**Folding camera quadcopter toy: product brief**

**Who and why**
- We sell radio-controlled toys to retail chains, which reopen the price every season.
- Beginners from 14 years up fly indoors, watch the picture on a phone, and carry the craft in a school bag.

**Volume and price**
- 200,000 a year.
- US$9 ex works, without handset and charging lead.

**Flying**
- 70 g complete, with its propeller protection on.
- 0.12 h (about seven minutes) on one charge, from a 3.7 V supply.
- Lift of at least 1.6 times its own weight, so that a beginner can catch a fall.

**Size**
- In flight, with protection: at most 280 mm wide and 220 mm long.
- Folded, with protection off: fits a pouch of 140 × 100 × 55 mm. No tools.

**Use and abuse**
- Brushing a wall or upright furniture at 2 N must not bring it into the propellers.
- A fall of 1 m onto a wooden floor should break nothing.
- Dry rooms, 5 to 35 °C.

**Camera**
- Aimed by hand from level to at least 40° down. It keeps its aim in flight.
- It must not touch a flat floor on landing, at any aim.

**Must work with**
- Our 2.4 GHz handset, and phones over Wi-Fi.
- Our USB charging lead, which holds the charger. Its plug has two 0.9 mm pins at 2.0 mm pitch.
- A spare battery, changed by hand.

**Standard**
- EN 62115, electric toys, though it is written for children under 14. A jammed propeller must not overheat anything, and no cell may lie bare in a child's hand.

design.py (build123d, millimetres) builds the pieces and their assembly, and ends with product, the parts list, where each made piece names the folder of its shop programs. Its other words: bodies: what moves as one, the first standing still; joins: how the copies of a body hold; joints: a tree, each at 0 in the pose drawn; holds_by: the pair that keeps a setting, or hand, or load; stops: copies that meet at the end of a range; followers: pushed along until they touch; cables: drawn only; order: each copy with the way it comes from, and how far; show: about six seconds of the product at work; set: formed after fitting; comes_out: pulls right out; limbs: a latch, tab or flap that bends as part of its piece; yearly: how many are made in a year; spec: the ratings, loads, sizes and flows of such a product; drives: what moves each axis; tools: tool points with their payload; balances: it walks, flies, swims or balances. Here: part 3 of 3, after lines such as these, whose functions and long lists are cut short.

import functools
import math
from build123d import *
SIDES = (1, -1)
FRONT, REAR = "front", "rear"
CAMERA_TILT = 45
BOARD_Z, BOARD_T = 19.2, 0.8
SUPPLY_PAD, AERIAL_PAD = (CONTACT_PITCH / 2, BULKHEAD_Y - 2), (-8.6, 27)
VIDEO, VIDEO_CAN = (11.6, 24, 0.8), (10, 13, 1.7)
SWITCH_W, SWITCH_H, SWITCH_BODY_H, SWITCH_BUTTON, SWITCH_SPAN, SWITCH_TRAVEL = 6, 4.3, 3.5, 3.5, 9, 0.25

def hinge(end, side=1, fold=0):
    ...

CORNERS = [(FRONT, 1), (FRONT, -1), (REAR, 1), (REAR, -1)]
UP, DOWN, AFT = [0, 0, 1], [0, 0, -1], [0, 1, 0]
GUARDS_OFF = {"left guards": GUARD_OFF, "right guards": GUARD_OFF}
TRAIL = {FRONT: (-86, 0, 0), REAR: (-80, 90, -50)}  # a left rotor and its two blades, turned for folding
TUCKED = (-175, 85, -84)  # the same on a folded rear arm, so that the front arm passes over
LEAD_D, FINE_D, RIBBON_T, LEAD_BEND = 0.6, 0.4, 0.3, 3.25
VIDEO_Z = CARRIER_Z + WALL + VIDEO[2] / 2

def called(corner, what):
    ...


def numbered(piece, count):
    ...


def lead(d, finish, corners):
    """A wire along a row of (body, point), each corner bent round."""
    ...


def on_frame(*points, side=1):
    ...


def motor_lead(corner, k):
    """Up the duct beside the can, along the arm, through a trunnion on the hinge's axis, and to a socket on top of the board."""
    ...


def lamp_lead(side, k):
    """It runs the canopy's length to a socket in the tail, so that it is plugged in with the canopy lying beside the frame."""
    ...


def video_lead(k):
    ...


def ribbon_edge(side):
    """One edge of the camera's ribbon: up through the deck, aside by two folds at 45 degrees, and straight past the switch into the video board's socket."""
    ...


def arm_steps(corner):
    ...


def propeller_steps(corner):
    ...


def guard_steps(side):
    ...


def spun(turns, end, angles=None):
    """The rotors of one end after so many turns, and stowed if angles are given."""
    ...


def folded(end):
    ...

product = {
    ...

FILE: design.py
    # Rails. Cell 3.7 V, 15 A at most -> socket and plug -> board: 4 A in a hover, 10 A in bursts of full throttle, 12.3 A with all motors at their limit.
    #   Switched 3.7 V, 0.3 A: the power key and the controller hold a MOSFET on; it feeds the video board, the lamps and the regulator.
    #   2.8 V, 0.06 A, from the regulator: controller, motion sensor, barometer and radio.
    # Each motor: a low-side MOSFET with a 3 A diode, a pull-down and a shunt, by a pair of leads along its arm to a keyed plug. No brakes, no encoders.
    #   By its shunt the controller holds a motor to 3 A, and stops all four when one stays for 0.3 s at that limit, or over 60 % of a blocked rotor's current at its throttle.
    # Lamps: one MOSFET, a resistor and two leads each, on one plug. Video board: supply, ground and a serial line on a plug. Camera: its ribbon from the video board.
    # Stop: a long press on the power key, or the handset's land key, switches all four MOSFETs off. The last two wires are the aerials.
    "cables": [
        *[motor_lead(corner, k) for corner in CORNERS for k in (0, 1)],
        *[lamp_lead(side, k) for side in SIDES for k in (0, 1)],
        *[video_lead(k) for k in range(3)],
        *[ribbon_edge(side) for side in SIDES],
        lead(FINE_D, "grey", on_frame((*AERIAL_PAD, BOARD_Z), (*AERIAL_PAD, 26), (AERIAL_PAD[0] - 1.5, 2, 26))),
        lead(FINE_D, "grey", on_frame((4.5, 19, VIDEO_Z + VIDEO[2] / 2), (4.5, 19, 26.5), (10, 19, 26.5), (10, 0, 26.5))),
    ],
    "order": [
        {"put": ["Frame-1"]},
        *[arm_steps(corner) for corner in CORNERS],
        *[{"put": ["@" + called((REAR, side), "arm")], "from": list(-hinge(REAR, side).z_dir), "travel": 10} for side in SIDES],
        {"group": "camera", "steps": [
            {"put": ["Camera front-1"]},
            {"put": ["Camera module-1"], "from": AFT, "travel": 10},
            {"put": ["Camera back-1"], "from": AFT, "travel": 10},
            *[{"put": [ring_copy], "from": [side, 0, 0], "travel": 5} for ring_copy, side in zip(numbered("Friction ring", 2), SIDES)],
        ]},
        {"put": ["@camera"], "from": DOWN, "travel": 15},
        {"put": ["Belly-1"], "from": DOWN, "travel": 15},
        {"put": numbered("Belly screw", 4), "from": DOWN, "travel": 15},
        *[{"put": ["@" + called((FRONT, side), "arm")], "from": UP, "travel": 10} for side in SIDES],
        {"group": "board", "steps": [{"put": ["Flight board-1"]}, {"put": ["Switch body-1", "Switch button-1"], "from": UP, "travel": 5}, {"put": ["Battery plug-1"], "from": DOWN, "travel": 5}]},
        {"put": ["@board"], "from": UP, "travel": 15},  # soldered and tested complete; the motors' plugs are then pressed in from above
        {"group": "carrier", "steps": [{"put": ["Carrier-1"]}, {"put": ["Foam pad-1"], "from": DOWN, "travel": 8}]},
        {"put": ["@carrier"], "from": UP, "travel": 15},
        {"put": numbered("Board screw", 2), "from": UP, "travel": 15},
        {"put": ["Video module-1"], "from": UP, "travel": 15},
        {"group": "canopy", "steps": [{"put": ["Canopy-1"]}, {"put": numbered("Lamp", 2), "path": [[0, 5.3, 0], [0, 0, -10]]}]},
        {"put": ["@canopy"], "from": UP, "travel": 25},  # once the ribbon and the plugs of the video board and the lamps are in
        {"put": numbered("Canopy screw", 4), "from": DOWN, "travel": 30},
        {"group": "cell", "steps": [{"put": ["Cell-1"]}, {"put": ["Battery socket-1"], "from": UP, "travel": 10}]},
        {"group": "battery", "steps": [{"put": ["Battery tray-1"]}, {"put": ["@cell"], "from": UP, "travel": 15}, {"put": ["Battery lid-1"], "from": UP, "travel": 10}]},
        {"put": ["@battery"], "from": AFT, "travel": 60},
        *[step for corner in CORNERS for step in propeller_steps(corner)],
        *[step for side in SIDES for step in guard_steps(side)],
    ],
    "show": [
        {"move": {"switch": SWITCH_TRAVEL}, "seconds": 0.2},
        {"move": {"switch": 0}, "light": True, "seconds": 0.2},
        {"move": {**spun(3, FRONT), **spun(3, REAR)}, "seconds": 1.3, "steady": True},
        {"move": {**spun(5, FRONT), **spun(5, REAR), "camera tilt": CAMERA_TILT}, "seconds": 0.9, "steady": True},
        {"move": {**spun(7, FRONT), **spun(7, REAR), "camera tilt": 0}, "seconds": 0.9, "steady": True},
        {"move": GUARDS_OFF, "light": False, "seconds": 0.6},
        {"move": {**spun(7, FRONT, TRAIL[FRONT]), **spun(7, REAR, (-30, *TUCKED[1:]))}, "seconds": 0.4},
        {"move": {**folded(REAR), **spun(8, REAR, TUCKED)}, "seconds": 1.1},
        {"move": folded(FRONT), "seconds": 0.9},
    ],
    "spec": {"grams": 70, "volts": 3.7, "run_hours": 0.12},
}
